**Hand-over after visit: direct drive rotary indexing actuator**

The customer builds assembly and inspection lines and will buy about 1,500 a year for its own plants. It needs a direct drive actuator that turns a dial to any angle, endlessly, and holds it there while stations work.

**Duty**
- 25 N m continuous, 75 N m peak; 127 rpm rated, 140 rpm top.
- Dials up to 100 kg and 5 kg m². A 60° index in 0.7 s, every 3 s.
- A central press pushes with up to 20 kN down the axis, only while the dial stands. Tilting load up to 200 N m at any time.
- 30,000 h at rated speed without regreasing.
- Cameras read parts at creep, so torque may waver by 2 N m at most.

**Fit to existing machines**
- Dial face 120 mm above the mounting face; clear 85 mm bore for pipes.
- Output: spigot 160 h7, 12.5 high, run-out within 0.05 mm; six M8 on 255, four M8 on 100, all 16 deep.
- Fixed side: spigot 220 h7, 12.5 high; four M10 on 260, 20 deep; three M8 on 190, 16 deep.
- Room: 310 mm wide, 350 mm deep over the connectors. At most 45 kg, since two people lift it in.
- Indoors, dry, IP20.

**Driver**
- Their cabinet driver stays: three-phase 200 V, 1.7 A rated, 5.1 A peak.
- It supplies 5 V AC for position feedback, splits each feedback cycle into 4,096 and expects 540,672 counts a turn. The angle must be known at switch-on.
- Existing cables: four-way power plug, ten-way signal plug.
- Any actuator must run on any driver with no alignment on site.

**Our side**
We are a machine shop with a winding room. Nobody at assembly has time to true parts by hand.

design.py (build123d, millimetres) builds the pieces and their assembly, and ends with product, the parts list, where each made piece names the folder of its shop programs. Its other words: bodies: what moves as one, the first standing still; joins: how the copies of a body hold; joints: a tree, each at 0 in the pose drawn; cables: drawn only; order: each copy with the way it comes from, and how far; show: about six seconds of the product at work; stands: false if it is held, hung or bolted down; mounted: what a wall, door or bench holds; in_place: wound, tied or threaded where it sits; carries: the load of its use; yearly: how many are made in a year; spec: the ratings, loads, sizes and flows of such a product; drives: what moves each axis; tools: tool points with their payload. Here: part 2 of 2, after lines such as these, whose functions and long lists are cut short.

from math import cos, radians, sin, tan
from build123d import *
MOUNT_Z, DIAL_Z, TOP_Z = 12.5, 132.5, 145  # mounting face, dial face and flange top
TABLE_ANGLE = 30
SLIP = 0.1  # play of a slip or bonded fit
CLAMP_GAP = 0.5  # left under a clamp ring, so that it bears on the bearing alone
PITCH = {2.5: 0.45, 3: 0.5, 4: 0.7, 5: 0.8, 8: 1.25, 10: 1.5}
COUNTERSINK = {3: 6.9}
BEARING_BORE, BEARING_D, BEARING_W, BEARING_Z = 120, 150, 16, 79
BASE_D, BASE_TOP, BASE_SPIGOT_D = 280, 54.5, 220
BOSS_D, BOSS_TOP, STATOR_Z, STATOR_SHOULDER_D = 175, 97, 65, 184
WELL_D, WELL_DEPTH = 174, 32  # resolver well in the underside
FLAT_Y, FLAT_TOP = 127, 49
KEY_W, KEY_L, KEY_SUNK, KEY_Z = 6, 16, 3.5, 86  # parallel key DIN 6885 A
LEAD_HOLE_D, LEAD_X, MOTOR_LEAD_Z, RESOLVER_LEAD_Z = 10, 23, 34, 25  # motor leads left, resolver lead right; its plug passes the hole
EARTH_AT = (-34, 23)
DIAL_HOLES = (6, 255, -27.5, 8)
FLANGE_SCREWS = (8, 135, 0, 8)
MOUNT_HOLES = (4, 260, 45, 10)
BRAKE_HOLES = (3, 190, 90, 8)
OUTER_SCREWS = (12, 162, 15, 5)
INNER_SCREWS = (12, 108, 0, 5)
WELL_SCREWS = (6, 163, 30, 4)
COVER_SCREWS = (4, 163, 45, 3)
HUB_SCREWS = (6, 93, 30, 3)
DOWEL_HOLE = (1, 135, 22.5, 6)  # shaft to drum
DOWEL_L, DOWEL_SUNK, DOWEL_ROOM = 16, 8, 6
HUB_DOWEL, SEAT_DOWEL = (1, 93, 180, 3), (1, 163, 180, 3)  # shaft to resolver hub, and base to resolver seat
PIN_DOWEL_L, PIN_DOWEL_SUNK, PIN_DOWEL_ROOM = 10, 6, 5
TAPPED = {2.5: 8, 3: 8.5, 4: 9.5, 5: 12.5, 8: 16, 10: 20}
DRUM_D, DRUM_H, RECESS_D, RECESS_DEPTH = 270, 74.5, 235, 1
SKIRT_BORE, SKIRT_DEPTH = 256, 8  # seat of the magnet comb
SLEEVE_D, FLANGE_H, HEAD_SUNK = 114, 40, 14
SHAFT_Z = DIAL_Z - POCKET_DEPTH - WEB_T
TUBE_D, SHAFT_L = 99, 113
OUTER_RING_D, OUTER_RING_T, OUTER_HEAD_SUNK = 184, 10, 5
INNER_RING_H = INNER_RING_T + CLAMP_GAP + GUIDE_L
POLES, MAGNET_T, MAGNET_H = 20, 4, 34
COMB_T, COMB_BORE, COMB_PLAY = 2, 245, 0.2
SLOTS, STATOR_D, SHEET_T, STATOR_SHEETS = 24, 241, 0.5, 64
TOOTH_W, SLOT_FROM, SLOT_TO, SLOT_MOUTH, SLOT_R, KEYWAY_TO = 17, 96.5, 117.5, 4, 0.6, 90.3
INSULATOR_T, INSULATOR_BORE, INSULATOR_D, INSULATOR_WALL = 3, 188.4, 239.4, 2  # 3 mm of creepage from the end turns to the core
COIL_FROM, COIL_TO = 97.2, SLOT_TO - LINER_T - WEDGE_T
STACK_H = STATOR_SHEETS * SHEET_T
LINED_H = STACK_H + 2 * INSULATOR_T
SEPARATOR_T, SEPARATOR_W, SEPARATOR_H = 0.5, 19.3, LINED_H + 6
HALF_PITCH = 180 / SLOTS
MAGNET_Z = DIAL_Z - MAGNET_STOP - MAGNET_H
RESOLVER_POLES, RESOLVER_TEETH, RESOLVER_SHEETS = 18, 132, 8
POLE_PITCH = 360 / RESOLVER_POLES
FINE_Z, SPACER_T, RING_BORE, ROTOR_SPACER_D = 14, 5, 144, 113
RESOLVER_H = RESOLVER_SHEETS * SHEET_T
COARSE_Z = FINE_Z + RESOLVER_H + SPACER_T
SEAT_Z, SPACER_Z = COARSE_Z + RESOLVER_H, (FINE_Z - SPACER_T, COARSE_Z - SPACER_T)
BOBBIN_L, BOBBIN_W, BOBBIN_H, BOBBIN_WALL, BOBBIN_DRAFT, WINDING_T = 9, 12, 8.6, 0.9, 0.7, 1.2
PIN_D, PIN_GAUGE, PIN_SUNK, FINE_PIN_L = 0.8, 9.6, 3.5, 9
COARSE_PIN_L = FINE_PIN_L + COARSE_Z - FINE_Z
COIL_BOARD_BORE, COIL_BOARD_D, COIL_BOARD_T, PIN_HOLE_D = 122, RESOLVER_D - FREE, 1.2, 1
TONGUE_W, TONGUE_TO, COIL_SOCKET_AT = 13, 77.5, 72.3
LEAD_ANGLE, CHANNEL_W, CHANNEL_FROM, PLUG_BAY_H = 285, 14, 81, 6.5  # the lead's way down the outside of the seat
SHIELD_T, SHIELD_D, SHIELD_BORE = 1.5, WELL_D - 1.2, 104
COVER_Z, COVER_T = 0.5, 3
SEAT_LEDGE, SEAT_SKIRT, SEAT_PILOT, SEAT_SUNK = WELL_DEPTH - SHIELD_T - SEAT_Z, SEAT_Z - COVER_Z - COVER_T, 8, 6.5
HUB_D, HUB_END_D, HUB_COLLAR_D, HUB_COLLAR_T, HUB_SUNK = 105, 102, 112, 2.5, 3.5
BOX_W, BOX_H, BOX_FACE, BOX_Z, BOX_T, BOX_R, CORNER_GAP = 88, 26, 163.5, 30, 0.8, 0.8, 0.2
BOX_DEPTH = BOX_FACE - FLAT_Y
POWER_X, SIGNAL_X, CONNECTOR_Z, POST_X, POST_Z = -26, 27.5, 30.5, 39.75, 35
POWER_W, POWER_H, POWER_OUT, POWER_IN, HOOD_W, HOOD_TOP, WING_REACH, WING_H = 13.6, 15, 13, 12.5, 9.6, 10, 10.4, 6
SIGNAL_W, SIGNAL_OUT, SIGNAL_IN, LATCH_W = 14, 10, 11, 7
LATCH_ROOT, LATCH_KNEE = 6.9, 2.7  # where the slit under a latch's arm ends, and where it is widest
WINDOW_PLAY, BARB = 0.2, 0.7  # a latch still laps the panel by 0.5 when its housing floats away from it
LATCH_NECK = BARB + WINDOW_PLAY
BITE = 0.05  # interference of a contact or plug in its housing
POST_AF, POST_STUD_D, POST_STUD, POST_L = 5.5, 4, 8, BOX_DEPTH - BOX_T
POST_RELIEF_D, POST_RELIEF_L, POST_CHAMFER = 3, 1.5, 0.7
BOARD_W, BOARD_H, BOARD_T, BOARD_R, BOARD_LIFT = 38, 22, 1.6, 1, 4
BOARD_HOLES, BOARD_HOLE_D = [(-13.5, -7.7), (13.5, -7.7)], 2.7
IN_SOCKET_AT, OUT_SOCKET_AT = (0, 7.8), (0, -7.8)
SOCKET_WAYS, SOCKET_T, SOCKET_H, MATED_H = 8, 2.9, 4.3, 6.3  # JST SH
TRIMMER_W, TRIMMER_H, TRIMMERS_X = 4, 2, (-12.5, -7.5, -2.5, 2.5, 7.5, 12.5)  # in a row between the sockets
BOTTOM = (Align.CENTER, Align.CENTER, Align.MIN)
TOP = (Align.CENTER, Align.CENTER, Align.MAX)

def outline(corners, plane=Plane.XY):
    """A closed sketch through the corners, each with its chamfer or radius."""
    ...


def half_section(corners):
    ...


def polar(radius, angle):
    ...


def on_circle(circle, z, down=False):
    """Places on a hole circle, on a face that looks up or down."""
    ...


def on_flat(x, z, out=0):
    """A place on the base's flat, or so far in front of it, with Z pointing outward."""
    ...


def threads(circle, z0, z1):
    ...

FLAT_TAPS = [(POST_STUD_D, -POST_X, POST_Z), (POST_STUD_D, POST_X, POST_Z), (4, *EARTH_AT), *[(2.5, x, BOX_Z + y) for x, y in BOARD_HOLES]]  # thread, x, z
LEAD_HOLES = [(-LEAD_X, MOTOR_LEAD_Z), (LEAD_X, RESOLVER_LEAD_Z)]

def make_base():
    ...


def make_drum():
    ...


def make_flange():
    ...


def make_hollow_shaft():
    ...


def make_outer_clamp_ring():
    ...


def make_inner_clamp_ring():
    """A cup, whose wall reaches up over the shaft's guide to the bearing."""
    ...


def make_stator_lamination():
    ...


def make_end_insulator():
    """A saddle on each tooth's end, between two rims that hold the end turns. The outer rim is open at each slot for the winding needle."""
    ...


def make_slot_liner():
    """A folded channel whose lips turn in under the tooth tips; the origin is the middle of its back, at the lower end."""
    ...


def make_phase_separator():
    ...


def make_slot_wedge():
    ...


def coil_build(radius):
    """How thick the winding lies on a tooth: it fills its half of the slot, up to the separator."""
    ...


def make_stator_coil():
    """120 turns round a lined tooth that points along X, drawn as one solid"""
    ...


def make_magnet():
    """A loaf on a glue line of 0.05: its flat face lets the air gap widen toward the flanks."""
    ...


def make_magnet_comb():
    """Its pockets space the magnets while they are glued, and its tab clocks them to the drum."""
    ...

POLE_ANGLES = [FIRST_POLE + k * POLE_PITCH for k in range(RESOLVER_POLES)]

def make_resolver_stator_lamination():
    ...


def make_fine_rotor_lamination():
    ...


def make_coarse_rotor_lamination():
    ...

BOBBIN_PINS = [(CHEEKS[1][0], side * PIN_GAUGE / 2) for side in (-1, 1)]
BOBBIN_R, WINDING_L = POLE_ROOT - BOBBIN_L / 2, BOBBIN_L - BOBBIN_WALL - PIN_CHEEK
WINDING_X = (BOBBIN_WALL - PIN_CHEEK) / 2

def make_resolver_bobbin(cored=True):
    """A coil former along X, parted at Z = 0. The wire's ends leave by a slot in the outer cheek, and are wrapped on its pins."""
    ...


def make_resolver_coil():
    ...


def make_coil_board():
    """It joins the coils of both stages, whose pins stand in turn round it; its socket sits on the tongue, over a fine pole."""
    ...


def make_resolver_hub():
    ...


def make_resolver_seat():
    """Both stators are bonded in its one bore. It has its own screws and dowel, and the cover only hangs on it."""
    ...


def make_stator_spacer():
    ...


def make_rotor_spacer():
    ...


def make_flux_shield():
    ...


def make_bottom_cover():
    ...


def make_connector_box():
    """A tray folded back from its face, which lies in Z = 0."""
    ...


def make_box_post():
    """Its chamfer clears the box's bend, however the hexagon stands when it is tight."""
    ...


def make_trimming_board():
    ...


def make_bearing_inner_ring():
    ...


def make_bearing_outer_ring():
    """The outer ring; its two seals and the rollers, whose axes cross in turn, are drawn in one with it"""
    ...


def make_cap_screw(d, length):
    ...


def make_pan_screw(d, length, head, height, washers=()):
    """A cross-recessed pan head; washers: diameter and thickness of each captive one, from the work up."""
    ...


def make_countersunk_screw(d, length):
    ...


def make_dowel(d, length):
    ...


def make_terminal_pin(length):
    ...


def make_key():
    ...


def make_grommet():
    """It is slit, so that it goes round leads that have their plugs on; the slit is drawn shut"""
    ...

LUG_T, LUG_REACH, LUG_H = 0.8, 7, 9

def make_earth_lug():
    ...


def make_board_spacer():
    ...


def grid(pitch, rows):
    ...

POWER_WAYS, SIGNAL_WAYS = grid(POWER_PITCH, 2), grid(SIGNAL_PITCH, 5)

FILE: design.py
def make_power_connector():
    """Four-way panel receptacle; the panel's face is Z = 0, and two wings snap out in front of it."""
    w, tip = POWER_W / 2, WING_REACH
    wing = [(w, POWER_OUT - 0.5), (tip - 1.2, POWER_OUT - 0.5), (tip, 1), (tip, 0), (tip - LATCH_NECK, 0), (tip - LATCH_NECK, -BOX_T), (tip - 1.7, -BOX_T), (tip - 2.3, POWER_OUT - 2.5), (w, POWER_OUT - 2.5)]
    hood = [(POWER_H / 2, -BOX_T), (HOOD_TOP, -BOX_T), (HOOD_TOP, 6.5), (HOOD_TOP - 0.4, 10.5 - BOX_T), (POWER_H / 2, 10.5 - BOX_T)]
    with BuildPart() as housing:
        with Locations((0, 0, -POWER_IN)):
            Box(POWER_W, POWER_H, POWER_IN + POWER_OUT, align=BOTTOM)
        with Locations((0, 0, -BOX_T)):
            Box(POWER_W + 2, POWER_H + 3, 1.5, align=TOP)
        extrude(outline(hood, Plane.YZ), HOOD_W / 2, both=True)
        with Locations((0, POWER_H / 2, -BOX_T)):
            Box(HOOD_W - 2, HOOD_TOP, 7, align=(Align.CENTER, Align.MIN, Align.MIN), mode=Mode.SUBTRACT)
        with Locations((0, POWER_H / 2, 10.5 - BOX_T)):
            Box(HOOD_W - 2, 1.8, 0.6, align=(Align.CENTER, Align.MIN, Align.MAX), mode=Mode.SUBTRACT)
        for side in (-1, 1):
            extrude(half_section([(side * x, z) for x, z in wing]), WING_H / 2, both=True)
            with Locations((side * tip, 0, 0)):
                Box(1, 1.6, 8, align=BOTTOM, mode=Mode.SUBTRACT)
        with Locations(*[(x, y, POWER_OUT) for x, y in POWER_WAYS]):
            Box(5.5, 6.1, 11, align=TOP, mode=Mode.SUBTRACT)
            Box(2.8, 1.6, POWER_IN + POWER_OUT, align=TOP, mode=Mode.SUBTRACT)
        with Locations((POWER_WAYS[0][0], 0.9 - POWER_H / 2, POWER_OUT - 0.5)):  # the key in the earth way
            Box(2.2, 0.8, 11, align=TOP)
    return housing.part


def make_power_contact():
    with BuildPart() as contact:
        with Locations((0, 0, -POWER_IN)):
            Box(2.8, 1.6 + BITE, POWER_IN + POWER_OUT - 4, align=BOTTOM)
        with Locations((0, 0, POWER_OUT - 4)):
            Box(2, 0.7, 4, align=TOP, mode=Mode.SUBTRACT)
    return contact.part


def make_signal_connector():
    """Ten-way panel receptacle; the panel's face is Z = 0, and two sprung latches, whose tips stand free of the collar, snap out in front of it."""
    w, neck, back, tip = SIGNAL_W / 2, HOOD_TOP - LATCH_NECK, HOOD_TOP - 1.5, WINDOW_PLAY - BOX_T
    upper = [(w, SIGNAL_OUT - 1.5), (HOOD_TOP, 0.6), (HOOD_TOP, WINDOW_PLAY), (neck, WINDOW_PLAY), (neck, tip), (back, tip), (back, LATCH_KNEE), (w, LATCH_ROOT)]
    lower = [(-y, z) for y, z in reversed(upper)]  # it keeps the connector square
    with BuildPart() as housing:
        with BuildSketch(Plane.XY.offset(-SIGNAL_IN)):
            RectangleRounded(SIGNAL_W, SIGNAL_W, 0.7)
        extrude(amount=SIGNAL_IN + SIGNAL_OUT)
        with Locations((0, 0, -BOX_T)):
            Box(SIGNAL_W + 3, SIGNAL_W + 4, 1.5, align=TOP)
        for ramp in (upper, lower):
            extrude(outline(ramp, Plane.YZ), LATCH_W / 2, both=True)
        with Locations((0, 0, SIGNAL_OUT)):
            Box(SIGNAL_W - 1.8, SIGNAL_W - 1.8, SIGNAL_OUT + 1, align=TOP, mode=Mode.SUBTRACT)
        with Locations((0, 0.9 - w, -1)):
            Box(0.8, 0.6, SIGNAL_OUT, align=(Align.CENTER, Align.MIN, Align.MIN))
        with Locations(*[(x, y, -1) for x, y in grid((SIGNAL_W - 1.8, 4.4), 3)]):  # guide ribs
            Box(0.6, 0.6, SIGNAL_OUT, align=BOTTOM)
        with Locations(*SIGNAL_WAYS):
            Box(0.7, 0.7, SIGNAL_IN, align=TOP, mode=Mode.SUBTRACT)
    return housing.part


def make_signal_contact():
    with BuildPart() as contact:
        with Locations((0, 0, -SIGNAL_IN)):
            Box(0.7, 0.7 + BITE, SIGNAL_IN + 4.5, align=BOTTOM)
    return contact.part


def make_trimmer():
    with BuildPart() as trimmer:
        Box(TRIMMER_W, TRIMMER_W, TRIMMER_H, align=BOTTOM)
        with Locations((0, 0, TRIMMER_H)):
            Box(2.4, 0.6, 0.6, align=TOP, mode=Mode.SUBTRACT)
    return trimmer.part


def make_socket():
    with BuildPart() as socket:
        Box(SOCKET_WAYS + 2, SOCKET_T, SOCKET_H, align=BOTTOM)
        with Locations((0, 0.2, SOCKET_H)):
            Box(SOCKET_WAYS + 0.6, 1.7, SOCKET_H - 1, align=TOP, mode=Mode.SUBTRACT)
    return socket.part


def make_plug():
    """Its nose lies off centre, so that it fits one way only."""
    with BuildPart() as plug:
        with Locations((0, 0, SOCKET_H)):
            Box(SOCKET_WAYS + 1, SOCKET_T - SLIP, MATED_H - SOCKET_H, align=BOTTOM)
        with Locations((0, 0.2, SOCKET_H)):
            Box(SOCKET_WAYS + 0.6, 1.7 + BITE, SOCKET_H - 1.2, align=TOP)
    return plug.part


# ---------------------------------------------------------------- Places
TABLE = Rot(0, 0, TABLE_ANGLE)
STATOR_MID = STATOR_Z + STACK_H / 2
TEETH = [360 * k / SLOTS for k in range(SLOTS)]
PHASE_SLOTS = [angle + HALF_PITCH for angle in TEETH[::2]]  # where two phases meet
FINE_POLES, COARSE_POLES = POLE_ANGLES, [angle + POLE_PITCH / 2 for angle in POLE_ANGLES]
BOBBINS = [Rot(0, 0, angle) * Pos(BOBBIN_R, 0, z + RESOLVER_H / 2) for z, angles in ((FINE_Z, FINE_POLES), (COARSE_Z, COARSE_POLES)) for angle in angles]
PINS = [place * Pos(x, y, PIN_SUNK - BOBBIN_H / 2) for place in BOBBINS for x, y in BOBBIN_PINS]
FACE_DOWN = Rot(180, 0, 0)
COIL_BOARD = Rot(0, 0, LEAD_ANGLE) * Pos(0, 0, SPACER_Z[0]) * FACE_DOWN
COIL_SOCKET = COIL_BOARD * Pos(COIL_SOCKET_AT, 0, COIL_BOARD_T + SOCKET_T / 2) * Plane.YZ.location
BOARD = on_flat(0, BOX_Z, BOARD_LIFT)
BOARD_TOP = BOARD * Pos(0, 0, BOARD_T)
IN_SOCKET, OUT_SOCKET = BOARD_TOP * Pos(*IN_SOCKET_AT), BOARD_TOP * Pos(*OUT_SOCKET_AT) * Rot(0, 0, 180)
POWER, SIGNAL = on_flat(POWER_X, CONNECTOR_Z, BOX_DEPTH), on_flat(SIGNAL_X, CONNECTOR_Z, BOX_DEPTH)


def stacked(z, sheets):
    return [Pos(0, 0, z + k * SHEET_T) for k in range(sheets)]


if __name__ == "__main__":
    lamination, insulator, liner, wedge = make_stator_lamination(), make_end_insulator(), make_slot_liner(), make_slot_wedge()
    stator_coil, magnet, bobbin, resolver_coil = make_stator_coil(), make_magnet(), make_resolver_bobbin(), make_resolver_coil()
    resolver_sheet, fine_sheet, coarse_sheet = make_resolver_stator_lamination(), make_fine_rotor_lamination(), make_coarse_rotor_lamination()
    flange_screw, seat_screw, hub_screw, cover_screw = make_cap_screw(8, 20), make_cap_screw(4, 30), make_cap_screw(3, 10), make_countersunk_screw(3, 10)
    outer_screw, inner_screw = make_cap_screw(5, 16), make_cap_screw(5, 20)
    box_screw, board_screw = make_pan_screw(2.5, 6.7, 4.5, 2, [(5.2, 0.5), (4.8, 0.8)]), make_pan_screw(2.5, 12, 5, 2.1)
    post, spacer, grommet, power_contact, signal_contact = make_box_post(), make_board_spacer(), make_grommet(), make_power_contact(), make_signal_contact()
    separator, stator_spacer, rotor_spacer, socket, plug = make_phase_separator(), make_stator_spacer(), make_rotor_spacer(), make_socket(), make_plug()
    fine_pin, coarse_pin, small_dowel, trimmer = make_terminal_pin(FINE_PIN_L), make_terminal_pin(COARSE_PIN_L), make_dowel(HUB_DOWEL[3], PIN_DOWEL_L), make_trimmer()
    assembly = Compound(children=[
        Location() * make_base(),  # Base-1
        TABLE * Pos(0, 0, DIAL_Z) * make_drum(),  # Drum-1
        TABLE * Pos(0, 0, TOP_Z) * make_flange(),  # Flange-1
        TABLE * Pos(0, 0, SHAFT_Z) * make_hollow_shaft(),  # Hollow shaft-1
        TABLE * on_circle(DOWEL_HOLE, SHAFT_Z - DOWEL_SUNK)[0] * make_dowel(DOWEL_HOLE[3], DOWEL_L),  # Dowel-1
        TABLE * on_circle(HUB_DOWEL, SHAFT_Z - SHAFT_L + PIN_DOWEL_SUNK, down=True)[0] * small_dowel,  # Resolver dowel-1
        on_circle(SEAT_DOWEL, WELL_DEPTH + PIN_DOWEL_SUNK, down=True)[0] * small_dowel,  # Resolver dowel-2
        *[TABLE * place * flange_screw for place in on_circle(FLANGE_SCREWS, TOP_Z - HEAD_SUNK)],  # Flange screw
        Pos(0, 0, BEARING_Z) * make_bearing_outer_ring(),  # Bearing outer ring-1
        TABLE * Pos(0, 0, BEARING_Z) * make_bearing_inner_ring(),  # Bearing inner ring-1
        Pos(0, 0, BEARING_Z + BEARING_W) * make_outer_clamp_ring(),  # Outer clamp ring-1
        TABLE * Pos(0, 0, BEARING_Z - INNER_RING_H) * make_inner_clamp_ring(),  # Inner clamp ring-1
        *[place * outer_screw for place in on_circle(OUTER_SCREWS, BOSS_TOP + CLAMP_GAP + OUTER_RING_T - OUTER_HEAD_SUNK)],  # Outer clamp screw
        *[TABLE * place * inner_screw for place in on_circle(INNER_SCREWS, BEARING_Z - INNER_RING_H, down=True)],  # Inner clamp screw
        *[TABLE * Rot(0, 0, 360 * k / POLES) * Pos(0, 0, MAGNET_Z) * magnet for k in range(POLES)],  # Magnet
        TABLE * Pos(0, 0, DIAL_Z - DRUM_H + SKIRT_DEPTH - COMB_T) * make_magnet_comb(),  # Magnet comb-1
        Location((0, KEY_SUNK - BOSS_D / 2, KEY_Z), (90, 0, 0)) * make_key(),  # Stator key-1
        *[place * lamination for place in stacked(STATOR_Z, STATOR_SHEETS)],  # Stator lamination
        *[place * insulator for place in (Pos(0, 0, STATOR_Z) * FACE_DOWN, Pos(0, 0, STATOR_Z + STACK_H))],  # End insulator
        *[Rot(0, 0, a + HALF_PITCH) * Pos(SLOT_FROM, 0, STATOR_Z - INSULATOR_T) * liner for a in TEETH],  # Slot liner
        *[Rot(0, 0, a + HALF_PITCH) * Plane.YZ.location * Pos(0, STATOR_MID, COIL_TO) * wedge for a in TEETH],  # Slot wedge
        *[Rot(0, 0, a) * Plane.XZ.location * Pos(COIL_TO - SEPARATOR_W / 2, STATOR_MID, -SEPARATOR_T / 2) * separator for a in PHASE_SLOTS],  # Phase separator
        *[Rot(0, 0, a) * Pos(COIL_FROM, 0, STATOR_MID) * stator_coil for a in TEETH],  # Stator coil
        Pos(0, 0, WELL_DEPTH - SHIELD_T) * make_flux_shield(),  # Flux shield-1
        Pos(0, 0, SEAT_Z) * make_resolver_seat(),  # Resolver seat-1
        *[place * seat_screw for place in on_circle(WELL_SCREWS, SEAT_Z - SEAT_SKIRT + SEAT_SUNK, down=True)],  # Seat screw
        *[place * resolver_sheet for place in stacked(FINE_Z, RESOLVER_SHEETS) + [up * FACE_DOWN for up in stacked(COARSE_Z + SHEET_T, RESOLVER_SHEETS)]],  # Resolver stator lamination
        *[place * bobbin for place in BOBBINS],  # Resolver bobbin
        *[place * Pos(WINDING_X, 0) * resolver_coil for place in BOBBINS],  # Resolver coil
        *[place * fine_pin for place in PINS[:2 * RESOLVER_POLES]],  # Fine terminal pin
        *[place * coarse_pin for place in PINS[2 * RESOLVER_POLES:]],  # Coarse terminal pin
        *[Pos(0, 0, z) * stator_spacer for z in SPACER_Z],  # Stator spacer
        COIL_BOARD * make_coil_board(),  # Coil board-1
        COIL_SOCKET * socket,  # Coil socket-1
        TABLE * Pos(0, 0, COVER_Z) * make_resolver_hub(),  # Resolver hub-1
        *[TABLE * place * fine_sheet for place in stacked(FINE_Z, RESOLVER_SHEETS)],  # Fine rotor lamination
        *[TABLE * place * coarse_sheet for place in stacked(COARSE_Z, RESOLVER_SHEETS)],  # Coarse rotor lamination
        *[TABLE * Pos(0, 0, z) * rotor_spacer for z in SPACER_Z],  # Rotor spacer
        *[TABLE * place * hub_screw for place in on_circle(HUB_SCREWS, COVER_Z + HUB_SUNK, down=True)],  # Hub screw
        Pos(0, 0, COVER_Z) * make_bottom_cover(),  # Bottom cover-1
        *[place * cover_screw for place in on_circle(COVER_SCREWS, COVER_Z + (COUNTERSINK[3] - 2.24 * 3) / 2, down=True)],  # Cover screw
        *[on_flat(*at) * grommet for at in LEAD_HOLES],  # Grommet
        on_flat(*EARTH_AT) * make_earth_lug(),  # Earth lug-1
        on_flat(*EARTH_AT, LUG_T) * make_pan_screw(4, 7.5, 7, 2.6, [(8, 0.5)]),  # Earth screw-1
        *[on_flat(side * POST_X, POST_Z) * post for side in (-1, 1)],  # Box post
        *[on_flat(x, BOX_Z + y) * spacer for x, y in BOARD_HOLES],  # Board spacer
        BOARD * make_trimming_board(),  # Trimming board-1
        *[BOARD_TOP * Pos(x, 0) * trimmer for x in TRIMMERS_X],  # Trimmer
        *[BOARD_TOP * Pos(x, y) * board_screw for x, y in BOARD_HOLES],  # Board screw
        IN_SOCKET * socket,  # Resolver socket-1
        *[place * plug for place in (IN_SOCKET, COIL_SOCKET)],  # Resolver plug
        OUT_SOCKET * socket,  # Harness socket-1
        OUT_SOCKET * plug,  # Harness plug-1
        on_flat(0, BOX_Z, BOX_DEPTH) * make_connector_box(),  # Connector box-1
        POWER * make_power_connector(),  # Power connector-1
        *[POWER * Pos(x, y) * power_contact for x, y in POWER_WAYS],  # Power contact
        SIGNAL * make_signal_connector(),  # Signal connector-1
        *[SIGNAL * Pos(x, y) * signal_contact for x, y in SIGNAL_WAYS],  # Signal contact
        *[on_flat(side * POST_X, POST_Z, BOX_DEPTH) * box_screw for side in (-1, 1)],  # Box screw
    ])


# ---------------------------------------------------------------- Wiring
def lead(d, finish, corners):
    """A fixed lead along straight runs, with each corner bent to 3.3 diameters."""
    corners = [Vector(corner) for corner in corners]
    points = [corners[0]]
    for before, corner, after in zip(corners, corners[1:], corners[2:]):
        come, go = (corner - before).normalized(), (after - corner).normalized()
        turn, inward = radians(come.get_angle(go)), (go - come * come.dot(go)).normalized()
        start, steps = corner - come * 3.3 * d * tan(turn / 2), max(1, round(turn / 0.4))
        arc = [start + (come * sin(turn * k / steps) + inward * (1 - cos(turn * k / steps))) * 3.3 * d for k in range(steps + 1)]
        points += arc if turn > 0.3 else [corner]
    points.append(corners[-1])
    points = [p for p, q in zip(points, points[1:]) if (p - q).length > 0.3] + points[-1:]
    ways = [((q - p).normalized() + (r - q).normalized()).normalized() for p, q, r in zip(points, points[1:], points[2:])]
    ways = [(corners[1] - corners[0]).normalized(), *ways, (corners[-1] - corners[-2]).normalized()]
    return {"d": d, "finish": finish, "through": [["base", [round(v, 2) for v in p], [round(v, 3) for v in way]] for p, way in zip(points, ways)]}


def under_coil(radius, angle):
    return (*polar(radius, angle), STATOR_MID - LINED_H / 2 - coil_build(radius))


def jumper(radius, start, end, finish):
    """A sleeved link that hangs under the stator, from one coil's end to the next one's start."""
    steps = max(1, round(abs(end - start) / 12))
    run = [(*polar(radius, start + (end - start) * k / steps), 50) for k in range(steps + 1)]
    return lead(1.3, finish, [under_coil(radius, start), *run, under_coil(radius, end)])


def at_rear(connector, way, depth):
    return (connector * Pos(*way, -depth)).position


def into(point, run):
    """The last straight of a lead that arrives outward, along -Y."""
    return [point + Vector(0, run, 0), point]


def in_box(x, z, out):
    return on_flat(x, z, out).position


def motor_wiring():
    """Each phase has four pairs of neighbouring coils, 90 degrees apart, in series; the three ends meet in the star.
    A pair's two coils are wound in opposite senses, each pair opposite to the one before, and the white phase opposite to the others.
    Each lead doubles back in the trough, and the earth lead loops in the box, so that the box can be drawn off its posts."""
    cables, pitch = [], 2 * HALF_PITCH
    for phase, (finish, dx, dz, way) in enumerate((("red plastic", -1.05, 0.6, 1), ("white plastic", 1.05, 0.6, 3), ("black plastic", 0, -1.2, 2))):
        first, x, z, radius = 240 - 2 * pitch * phase, dx - LEAD_X, MOTOR_LEAD_Z + dz, 110.5 - 2.2 * phase
        slack = [(*polar(radius, a), z + 11.5) for a in (first, first - pitch)]
        trough = [(*polar(radius, a), z) for a in range(int(first - pitch), 246, int(pitch))]
        hole = [(x, -((radius**2 - x**2) ** 0.5), z), (x, -FLAT_Y - 6, z)]
        cables.append(lead(1.7, finish, [under_coil(radius, first), *slack, *trough, *hole, *into(at_rear(POWER, POWER_WAYS[way], POWER_IN), 5)]))
        cables += [jumper(113.5, first - 90 * k, first - 90 * k - pitch, finish) for k in range(4)]
        cables += [jumper(99.5 + 2 * phase, first - 90 * k - pitch, first - 90 * (k + 1), finish) for k in range(3)]
    cables += [jumper(108, 315, 286, "grey plastic"), jumper(108, 284, 255, "grey plastic")]
    barrel = (EARTH_AT[0], EARTH_AT[1] + LUG_REACH)
    loop = [in_box(*barrel, LUG_H), in_box(*barrel, 14.7), in_box(-30, 40.5, 15.5), in_box(-7, 40.5, 16), in_box(-7, 19.5, 16), in_box(-22, 21.5, 16.5)]
    return cables + [lead(1.7, "green plastic", [*loop, *into(at_rear(POWER, POWER_WAYS[0], POWER_IN), 6.5)])]


def coil_end(bobbin, x, y):
    """One end of a resolver coil, through the cheek's slot and along its edge to the pin at x, y."""
    side, edge = y / abs(y), -BOBBIN_H / 2 - 0.15
    way = [(WINDING_X + WINDING_L / 2, side * 0.5, 0.3 + edge), (x, side * 0.6, edge), (x, y - side * PIN_D / 2, edge - 0.3)]
    return lead(0.12, "copper", [(bobbin * Pos(*point)).position for point in way])


def resolver_wiring():
    """The resolver lead has a screened four-core for each stage, and a plug at each end, wired pin to pin: ways 1 to 4 coarse, 5 to 8 fine.
    The harness to the signal connector lies in a loop, so that the box can be drawn off."""
    cables = [coil_end(bobbin, *pin) for bobbin in BOBBINS for pin in BOBBIN_PINS]
    for side, turn in ((1, 19.2), (-1, 17.6)):
        start, end, x = (COIL_SOCKET * Pos(-side * 1.5, 0, MATED_H)).position, (IN_SOCKET * Pos(-side * 1.5, 0, MATED_H)).position, LEAD_X + side * 0.8
        foot = start + Vector(polar(6, LEAD_ANGLE))
        channel = [start, foot, (foot.X, foot.Y, RESOLVER_LEAD_Z), (x, -WELL_D / 2 - 8, RESOLVER_LEAD_Z)]
        loop = [in_box(x, RESOLVER_LEAD_Z, 6.5), in_box(x, end.Z + 1.5, 6.5), in_box(x, end.Z + 1.5, turn), in_box(end.X, end.Z, turn)]
        cables.append(lead(1.4, "grey plastic", [*channel, *loop, end]))
    for k, way in enumerate(SIGNAL_WAYS[4:0:-1] + SIGNAL_WAYS[:5:-1]):
        top = (BOARD_TOP * Pos(*OUT_SOCKET_AT, MATED_H) * Pos(k - 3.5, 0)).position
        pin, far, across, near = at_rear(SIGNAL, way, SIGNAL_IN), 33.5 - k, 15.5 - k, 19.5 - k
        loop = [in_box(top.X, top.Z, far), in_box(across, top.Z, far), in_box(across, top.Z, near), in_box(pin.X, pin.Z, near)]
        cables.append(lead(0.7, "yellow plastic" if k < 4 else "blue plastic", [top, *loop, pin]))
    return cables


# ---------------------------------------------------------------- Product
def copies(name, count, first=1):
    return [f"{name}-{k}" for k in range(first, first + count)]


def bonded(names):
    return [[a, b, "glue"] for a, b in zip(names, names[1:])]


UP, DOWN, FRONT, BACK = [0, 0, 1], [0, 0, -1], [0, -1, 0], [0, 1, 0]


def put(names, way, travel):
    return {"put": [names] if isinstance(names, str) else names, "from": way, "travel": travel}


def stacking(names, way=UP, travel=10):
    return [put(name, way, travel) for name in names]


SHEETS, LINERS, WEDGES, COILS = copies("Stator lamination", STATOR_SHEETS), copies("Slot liner", SLOTS), copies("Slot wedge", SLOTS), copies("Stator coil", SLOTS)
MAGNETS, FINE, COARSE = copies("Magnet", POLES), copies("Fine rotor lamination", RESOLVER_SHEETS), copies("Coarse rotor lamination", RESOLVER_SHEETS)
SEPARATORS, TERMINALS = copies("Phase separator", len(PHASE_SLOTS)), {stage: copies(f"{stage} terminal pin", 2 * RESOLVER_POLES) for stage in ("Fine", "Coarse")}
SOCKETS, PLUGS = ["Resolver socket-1", "Harness socket-1"], ["Resolver plug-1", "Harness plug-1"]
TRIMMERS = copies("Trimmer", len(TRIMMERS_X))
STAGES = {
    stage: (copies("Resolver stator lamination", RESOLVER_SHEETS, 1 + k * RESOLVER_SHEETS), *(copies(part, RESOLVER_POLES, 1 + k * RESOLVER_POLES) for part in ("Resolver bobbin", "Resolver coil")))
    for k, stage in enumerate(TERMINALS)
}


def resolver_stage(stage, angles):
    """Each bobbin takes its pins and is wound on its own, and is then pushed onto its pole from the bore."""
    sheets, bobbins, coils = STAGES[stage]
    wound = [
        {"group": f"{stage.lower()} pole {k}", "steps": [{"put": [bobbin]}, put(TERMINALS[stage][2 * k:2 * k + 2], DOWN, 6), {"put": [coil], "in_place": "wound"}]}
        for k, (bobbin, coil) in enumerate(zip(bobbins, coils))
    ]
    fitted = [put("@" + pole["group"], [*polar(-1, angle), 0], 12) for angle, pole in zip(angles, wound)]
    return [*wound, {"group": f"{stage.lower()} stator", "steps": [{"put": sheets[:1]}, *stacking(sheets[1:]), *fitted]}]


def made(folder, material, finish, **more):
    return {"folder": folder, "material": material, "finish": finish, **more}


def bought(name, material, finish, grams, **more):
    return {"bought": name, "material": material, "finish": finish, "grams": grams, **more}


def male(d, start, end):
    return [{"male": True, "d": d, "pitch": PITCH[d], "from": [0, 0, start], "to": [0, 0, end]}]


BEARING = "crossed roller bearing RB12016 UU CC0, 120 x 150 x 16, sealed and preloaded, inner ring true within 0.008"
SHEET_STEEL = "electrical steel M400-50A"  # bought with its insulating coat on both faces, and glued sheet to sheet
FILM = "PET laminate class F"  # plain film would limit the winding before its wire does
BASE_THREADS = [
    *threads(MOUNT_HOLES, MOUNT_Z, MOUNT_Z + TAPPED[10]), *threads(BRAKE_HOLES, 0, TAPPED[8]),
    *threads(WELL_SCREWS, WELL_DEPTH, WELL_DEPTH + TAPPED[4]), *threads(OUTER_SCREWS, BOSS_TOP, BOSS_TOP - TAPPED[5]),
    *[{"male": False, "d": d, "pitch": PITCH[d], "from": [x, -FLAT_Y, z], "to": [x, TAPPED[d] - FLAT_Y, z]} for d, x, z in FLAT_TAPS],
]

product = {
    "name": "Direct drive rotary indexing actuator, 75 N m",
    "yearly": 1500,
    "pieces": {
        "Base": made("base", "cast iron", "#c9cbcc paint", threads=BASE_THREADS),
        "Drum": made("drum", "steel C45", "blackened steel"),
        "Flange": made("flange", "steel C45", "blackened steel"),
        "Hollow shaft": made("hollow_shaft", "steel C45", "blackened steel"),
        "Outer clamp ring": made("outer_clamp_ring", "steel C45", "blackened steel"),
        "Inner clamp ring": made("inner_clamp_ring", "steel C45", "blackened steel"),
        "Stator lamination": made("stator_lamination", SHEET_STEEL, "steel"),
        "End insulator": made("end_insulator", "PBT-GF30 V0", "white plastic"),
        "Slot liner": made("slot_liner", FILM, "white plastic"),
        "Slot wedge": made("slot_wedge", FILM, "white plastic"),
        "Phase separator": made("phase_separator", FILM, "white plastic"),
        "Magnet comb": made("magnet_comb", "aluminium 5052-H32", "aluminium"),
        "Resolver stator lamination": made("resolver_stator_lamination", SHEET_STEEL, "steel"),
        "Fine rotor lamination": made("fine_rotor_lamination", SHEET_STEEL, "steel"),
        "Coarse rotor lamination": made("coarse_rotor_lamination", SHEET_STEEL, "steel"),

        "Resolver bobbin": made("resolver_bobbin", "PBT-GF30 V0", "black plastic"),
        "Resolver hub": made("resolver_hub", "stainless steel 303", "stainless steel"),
        "Resolver seat": made("resolver_seat", "aluminium 6061-T6", "aluminium", threads=threads(COVER_SCREWS, -SEAT_SKIRT, TAPPED[3] - SEAT_SKIRT)),
        "Stator spacer": made("stator_spacer", "aluminium 6061-T6", "aluminium"),
        "Rotor spacer": made("rotor_spacer", "aluminium 6061-T6", "aluminium"),
        "Flux shield": made("flux_shield", "steel DC01", "zinc steel"),
        "Bottom cover": made("bottom_cover", "aluminium 6061-T6", "aluminium"),
        "Connector box": made("connector_box", "stainless steel 304", "stainless steel"),
        "Box post": made("box_post", "brass C360", "brass", threads=male(POST_STUD_D, -POST_RELIEF_L, -POST_STUD)),
        "Trimming board": made("trimming_board", "FR4", "green plastic"),
        "Coil board": made("coil_board", "FR4", "green plastic"),
        "Bearing outer ring": bought(BEARING, "bearing steel 100Cr6", "steel", 440),
        "Bearing inner ring": bought(BEARING, "bearing steel 100Cr6", "steel", 280),
        "Magnet": bought("loaf magnet NdFeB N42SH, 34 x 34 x 4, back R125, nickel plated", "NdFeB", "nickel", 31),  # the first faces inward with its north, the next with its south
        "Stator coil": bought("enamelled copper winding wire 0.71 mm, class F, 120 turns", "copper", "copper", 52),
        "Resolver coil": bought("enamelled copper winding wire 0.12 mm, 300 turns", "copper", "copper", 1),
        "Stator key": bought("parallel key DIN 6885 A 6 x 6 x 16", "steel C45", "steel", 4),
        "Fine terminal pin": bought("bobbin terminal pin 0.8 x 9, tinned", "phosphor bronze", "tin", 0.04),
        "Coarse terminal pin": bought("bobbin terminal pin 0.8 x 18, tinned", "phosphor bronze", "tin", 0.08),
        "Dowel": {"bought": "ISO2338 6x16"},
        "Resolver dowel": {"bought": "ISO2338 3x10"},
        "Flange screw": {"bought": "ISO4762 M8x20", "finish": "blackened steel"},
        "Outer clamp screw": {"bought": "ISO4762 M5x16", "finish": "blackened steel"},
        "Inner clamp screw": {"bought": "ISO4762 M5x20", "finish": "blackened steel"},
        "Seat screw": {"bought": "ISO4762 M4x30", "finish": "blackened steel"},
        "Cover screw": {"bought": "ISO10642 M3x10", "finish": "stainless steel"},
        "Hub screw": {"bought": "ISO4762 M3x10", "finish": "stainless steel"},
        "Board screw": {"bought": "ISO7045 M2.5x12"},
        "Box screw": bought("cross-head sems screw M2.5 x 8 with captive spring and plain washers", "steel", "nickel", 0.6, threads=male(2.5, 0, -6.7)),
        "Earth screw": bought("cross-head earthing screw M4 x 8 with captive toothed washer", "steel", "zinc steel", 1.7, threads=male(4, 0, -7.5)),
        "Earth lug": bought("crimp ring terminal M4 for 0.5 mm2, angled", "copper", "tin", 0.7),
        "Grommet": bought("slit push-in cable grommet for a 10 mm hole", "rubber EPDM", "black rubber", 0.8),
        "Board spacer": bought("spacer sleeve 5 x 2.7 x 4", "PA6", "white plastic", 0.1),
        "Coil socket": bought("JST SH 8-way side-entry header SM08B-SRSS-TB, 50 V 1 A", "PA6", "#e8e0c8 plastic", 0.2),
        "Resolver socket": bought("JST SH 8-way header BM08B-SRSS-TB, 50 V 1 A", "PA6", "#e8e0c8 plastic", 0.2),
        "Resolver plug": bought("JST SH 8-way keyed plug SHR-08V-S with its contacts, 50 V 1 A", "PA6", "white plastic", 0.1),
        "Harness socket": bought("JST SH 8-way header BM08B-SRSS-TB, 50 V 1 A", "PA6", "#e8e0c8 plastic", 0.2),
        "Harness plug": bought("JST SH 8-way keyed plug SHR-08V-S with its contacts, 50 V 1 A", "PA6", "white plastic", 0.1),
        "Trimmer": bought("surface-mount trimmer potentiometer, 4 x 4 x 2", "PBT-GF30 V0", "blue plastic", 0.1),
        "Power connector": bought("4-way keyed panel connector housing, 300 V 15 A", "PA6 V0", "#f1f0e4 plastic", 4),
        "Power contact": bought("crimp terminal for the power connector, 15 A", "brass C260", "tin", 0.4),
        "Signal connector": bought("10-way keyed panel connector housing with two latches, 125 V 3 A", "PBT-GF30 V0", "black plastic", 3.5),
        "Signal contact": bought("crimp terminal for the signal connector, gold plated, 3 A", "brass C260", "gold", 0.06),
    },
    "bodies": {
        "base": ["Base-1"],
        "table": [
            "Drum-1", "Flange-1", "Hollow shaft-1", "Dowel-1", "Bearing inner ring-1", "Inner clamp ring-1", "Resolver hub-1", "Resolver dowel-1", "Magnet comb-1",
            *copies("Rotor spacer", 2), *copies("Flange screw", 8), *copies("Inner clamp screw", 12), *copies("Hub screw", 6), *MAGNETS, *FINE, *COARSE,
        ],
    },
    "joins": [
        *bonded(["End insulator-1", *SHEETS, "End insulator-2"]),
        *[[sheet, "Base-1", "glue"] for sheet in SHEETS[:-2:10]],  # the whole bore of the stack is bonded
        *[[liner, SHEETS[STATOR_SHEETS // 2], "glue"] for liner in LINERS],  # the varnish holds a liner along the whole stack
        *[join for slot in zip(LINERS, COILS, WEDGES) for join in bonded(slot)],  # the varnish dip
        *[[separator, coil, "glue"] for separator, coil in zip(SEPARATORS, COILS[::2])],
        *[[name, "Drum-1", "glue"] for name in [*MAGNETS, "Magnet comb-1"]],
        *bonded(["Coil board-1", "Stator spacer-1", *STAGES["Fine"][0], "Stator spacer-2", *STAGES["Coarse"][0], "Resolver seat-1"]),
        *[[name, "Resolver seat-1", "glue"] for name in copies("Stator spacer", 2)],  # the rims of both stator stacks are bonded in the seat as well
        *[[bobbin, sheets[-1], "glue"] for sheets, bobbins, _ in STAGES.values() for bobbin in bobbins],  # a bobbin is bonded to its whole pole
        *[[coil, bobbin, "glue"] for _, bobbins, coils in STAGES.values() for coil, bobbin in zip(coils, bobbins)],
        *[[pin, STAGES[stage][1][k // 2], "glue"] for stage, pins in TERMINALS.items() for k, pin in enumerate(pins)],
        *[[name, "Coil board-1", "solder"] for name in [*TERMINALS["Fine"], *TERMINALS["Coarse"], "Coil socket-1"]],
        *bonded(["Rotor spacer-1", *FINE, "Rotor spacer-2", *COARSE, "Resolver hub-1"]),
        *[[name, "Resolver hub-1", "glue"] for name in copies("Rotor spacer", 2)],  # the bores of both rotor stacks are bonded to the hub as well
        ["Stator key-1", "Base-1", "press"],
        ["Dowel-1", "Hollow shaft-1", "press"],
        ["Resolver dowel-1", "Hollow shaft-1", "press"],
        ["Resolver dowel-2", "Base-1", "press"],
        *[[name, "Base-1", "press"] for name in copies("Grommet", 2)],
        *[[name, "Trimming board-1", "solder"] for name in SOCKETS + TRIMMERS],
        *[[plug, socket, "press"] for plug, socket in zip(PLUGS, SOCKETS)],
        ["Resolver plug-2", "Coil socket-1", "press"],
        # A crimp contact locks in its housing with a lance, which is drawn as an interference
        *[[name, "Power connector-1", "press"] for name in copies("Power contact", 4)],
        *[[name, "Signal connector-1", "press"] for name in copies("Signal contact", 10)],
        ["Power connector-1", "Connector box-1", "snap"],
        ["Signal connector-1", "Connector box-1", "snap"],
    ],
    "joints": [{"name": "index", "type": "hinge", "on": "base", "moves": "table", "at": [0, 0, BEARING_Z + BEARING_W / 2], "axis": UP}],
    # The motor gives 29 N m at 1.7 A, with 2 % of ripple, and 86 N m at 5.1 A; the bearing takes about 2 N m of that.
    "drives": [{"joint": "index", "by": [SHEETS[STATOR_SHEETS // 2], "Magnet-1"], "rated": 25, "peak": 75, "speed": 840, "brake": False}],
    "tools": [{"on": "Flange-1", "at": [0, 0, TOP_Z], "payload_kg": 2040}],  # the allowed thrust of 20 kN as a mass; what it indexes is limited to about 5 kg m2
    "carries": [{"on": ["Drum-1"], "newtons": 20000}],
    "stands": False,
    "mounted": ["Base-1"],
    # Power rail: 3 x 200 V from the cabinet driver, 1.7 A rated and 5.1 A peak -> power connector -> red, white and black
    #   0.5 mm2 leads -> 24 coils in star. Breaker, overload trip and safe torque off are in the cabinet; there is no brake and no fan.
    # Earth: power connector -> green 0.5 mm2 lead -> ring lug under its own screw on the bare flat. The box is earthed
    #   through its two brass posts. The rotor touches earth only through the bearing, and stands 3 mm clear of the winding.
    # Resolver rail: 5 V AC, under 50 mA, from the driver -> signal connector -> blue (fine) and yellow (coarse) wires -> trimming
    #   board -> grey resolver lead -> coil board -> each stage's common and three phases of six coils. The driver reads the phase currents,
    #   and knows the eccentric's curve, which is the same in every unit.
    "cables": motor_wiring() + resolver_wiring(),
    # The flange screws take 30 N m and the clamp screws 3 N m; screws without a locking washer are set with medium threadlocker.
    # The magnets are magnetised once they are glued, in a fixture that the comb's notch clocks. The whole rotor is let down into the bearing,
    #   and lifted out again, on four long jack screws that stand in for every other flange screw and bear on the outer clamp ring.
    # The resolver lead is pushed through its straight hole with its plugs on, hangs in the seat's channel as the resolver goes in,
    #   and is plugged in from below. The trimmers are set with the box hung aside.
    "order": [
        {"group": "stator", "steps": [
            {"put": ["End insulator-1"]}, *stacking([*SHEETS, "End insulator-2"]), put(LINERS, UP, 50), {"put": COILS, "in_place": "wound"},
            put(SEPARATORS, UP, 52), put(WEDGES, UP, 50),
        ]},
        {"group": "drum", "steps": [{"put": ["Drum-1"]}, put("Magnet comb-1", DOWN, 12), put(MAGNETS, DOWN, 45)]},
        {"group": "rotor", "steps": [
            {"put": ["Hollow shaft-1"]}, put("Dowel-1", UP, 12), put("Resolver dowel-1", DOWN, 10), put("@drum", UP, 75), put("Flange-1", UP, 32), put(copies("Flange screw", 8), UP, 38),
        ]},
        *resolver_stage("Fine", FINE_POLES),
        *resolver_stage("Coarse", COARSE_POLES),
        {"group": "coil board", "steps": [{"put": ["Coil board-1"]}, put("Coil socket-1", DOWN, 8)]},
        {"group": "resolver", "steps": [{"put": ["Resolver seat-1"]}, *stacking(["@coarse stator", "Stator spacer-2", "@fine stator", "Stator spacer-1", "@coil board"], DOWN, 30)]},
        {"group": "resolver rotor", "steps": [{"put": ["Resolver hub-1"]}, *stacking([*COARSE[::-1], "Rotor spacer-2", *FINE[::-1], "Rotor spacer-1"], DOWN, 30)]},
        {"group": "board", "steps": [{"put": ["Trimming board-1"]}, put(SOCKETS + TRIMMERS, FRONT, 10)]},
        # The contacts are crimped to their leads, and go into the housings once the leads are through the base
        {"group": "power connector", "steps": [{"put": ["Power connector-1"]}, put(copies("Power contact", 4), BACK, 25)]},
        {"group": "signal connector", "steps": [{"put": ["Signal connector-1"]}, put(copies("Signal contact", 10), BACK, 20)]},
        {"group": "box", "steps": [{"put": ["Connector box-1"]}, put("@power connector", BACK, 55), put("@signal connector", BACK, 50)]},
        {"put": ["Base-1"]},
        put("Stator key-1", FRONT, 10),
        put("@stator", UP, 45),
        put(["Bearing outer ring-1", "Bearing inner ring-1"], UP, 30),
        put("Outer clamp ring-1", UP, 18),
        put(copies("Outer clamp screw", 12), UP, 25),
        put("@rotor", UP, 110),
        put("Inner clamp ring-1", DOWN, 85),
        put(copies("Inner clamp screw", 12), DOWN, 65),
        put("Resolver dowel-2", DOWN, 42),
        put("Flux shield-1", DOWN, 36),
        put("@resolver", DOWN, 36),
        put(copies("Seat screw", 6), DOWN, 45),
        put("@resolver rotor", DOWN, 34),
        put(copies("Hub screw", 6), DOWN, 18),
        {"put": ["Resolver plug-2"], "path": [[*polar(3.5, LEAD_ANGLE), 0], [*polar(3.5, LEAD_ANGLE), -12]]},
        put("Bottom cover-1", DOWN, 16),
        put(copies("Cover screw", 4), DOWN, 14),
        put(copies("Grommet", 2), FRONT, 25),
        put("Earth lug-1", FRONT, 15),
        put("Earth screw-1", FRONT, 20),
        put(copies("Box post", 2), FRONT, 20),
        put(copies("Board spacer", 2), FRONT, 15),
        put("@board", FRONT, 40),
        put(copies("Board screw", 2), FRONT, 25),
        put(PLUGS, FRONT, 10),
        put("@box", FRONT, 42),
        put(copies("Box screw", 2), FRONT, 12),
    ],
    "show": [
        *[{"move": {"index": angle}, "seconds": seconds} for angle in (60, 120, 180) for seconds in (0.6, 0.4)],
        {"move": {"index": 360}, "seconds": 1.1},
        {"move": {"index": 360}, "seconds": 0.4},
        {"move": {"index": 0}, "seconds": 1.8},
    ],
    "spec": {
        "size": [BASE_D, BASE_D / 2 + BOX_FACE + POWER_OUT, TOP_Z],
        "grams": 38000,
        "volts": 200,  # the motor's supply; the resolvers have their own 5 V from the driver
        "watts": 330,  # rated output, 25 N m at 127 rpm
        "ip": 20,
        "mates": [["Drum-1", "PCD 255"], ["Flange-1", "PCD 100"], ["Base-1", "PCD 260"], ["Base-1", "PCD 190"]],
        "loads": [
            {"on": "Drum-1", "newtons": 1570, "way": DOWN, "at": [0, DIAL_HOLES[1] / 2, DIAL_Z]},  # 200 N m of tilt
            {"joint": "index", "newton_metres": 75},
        ],
    },
}
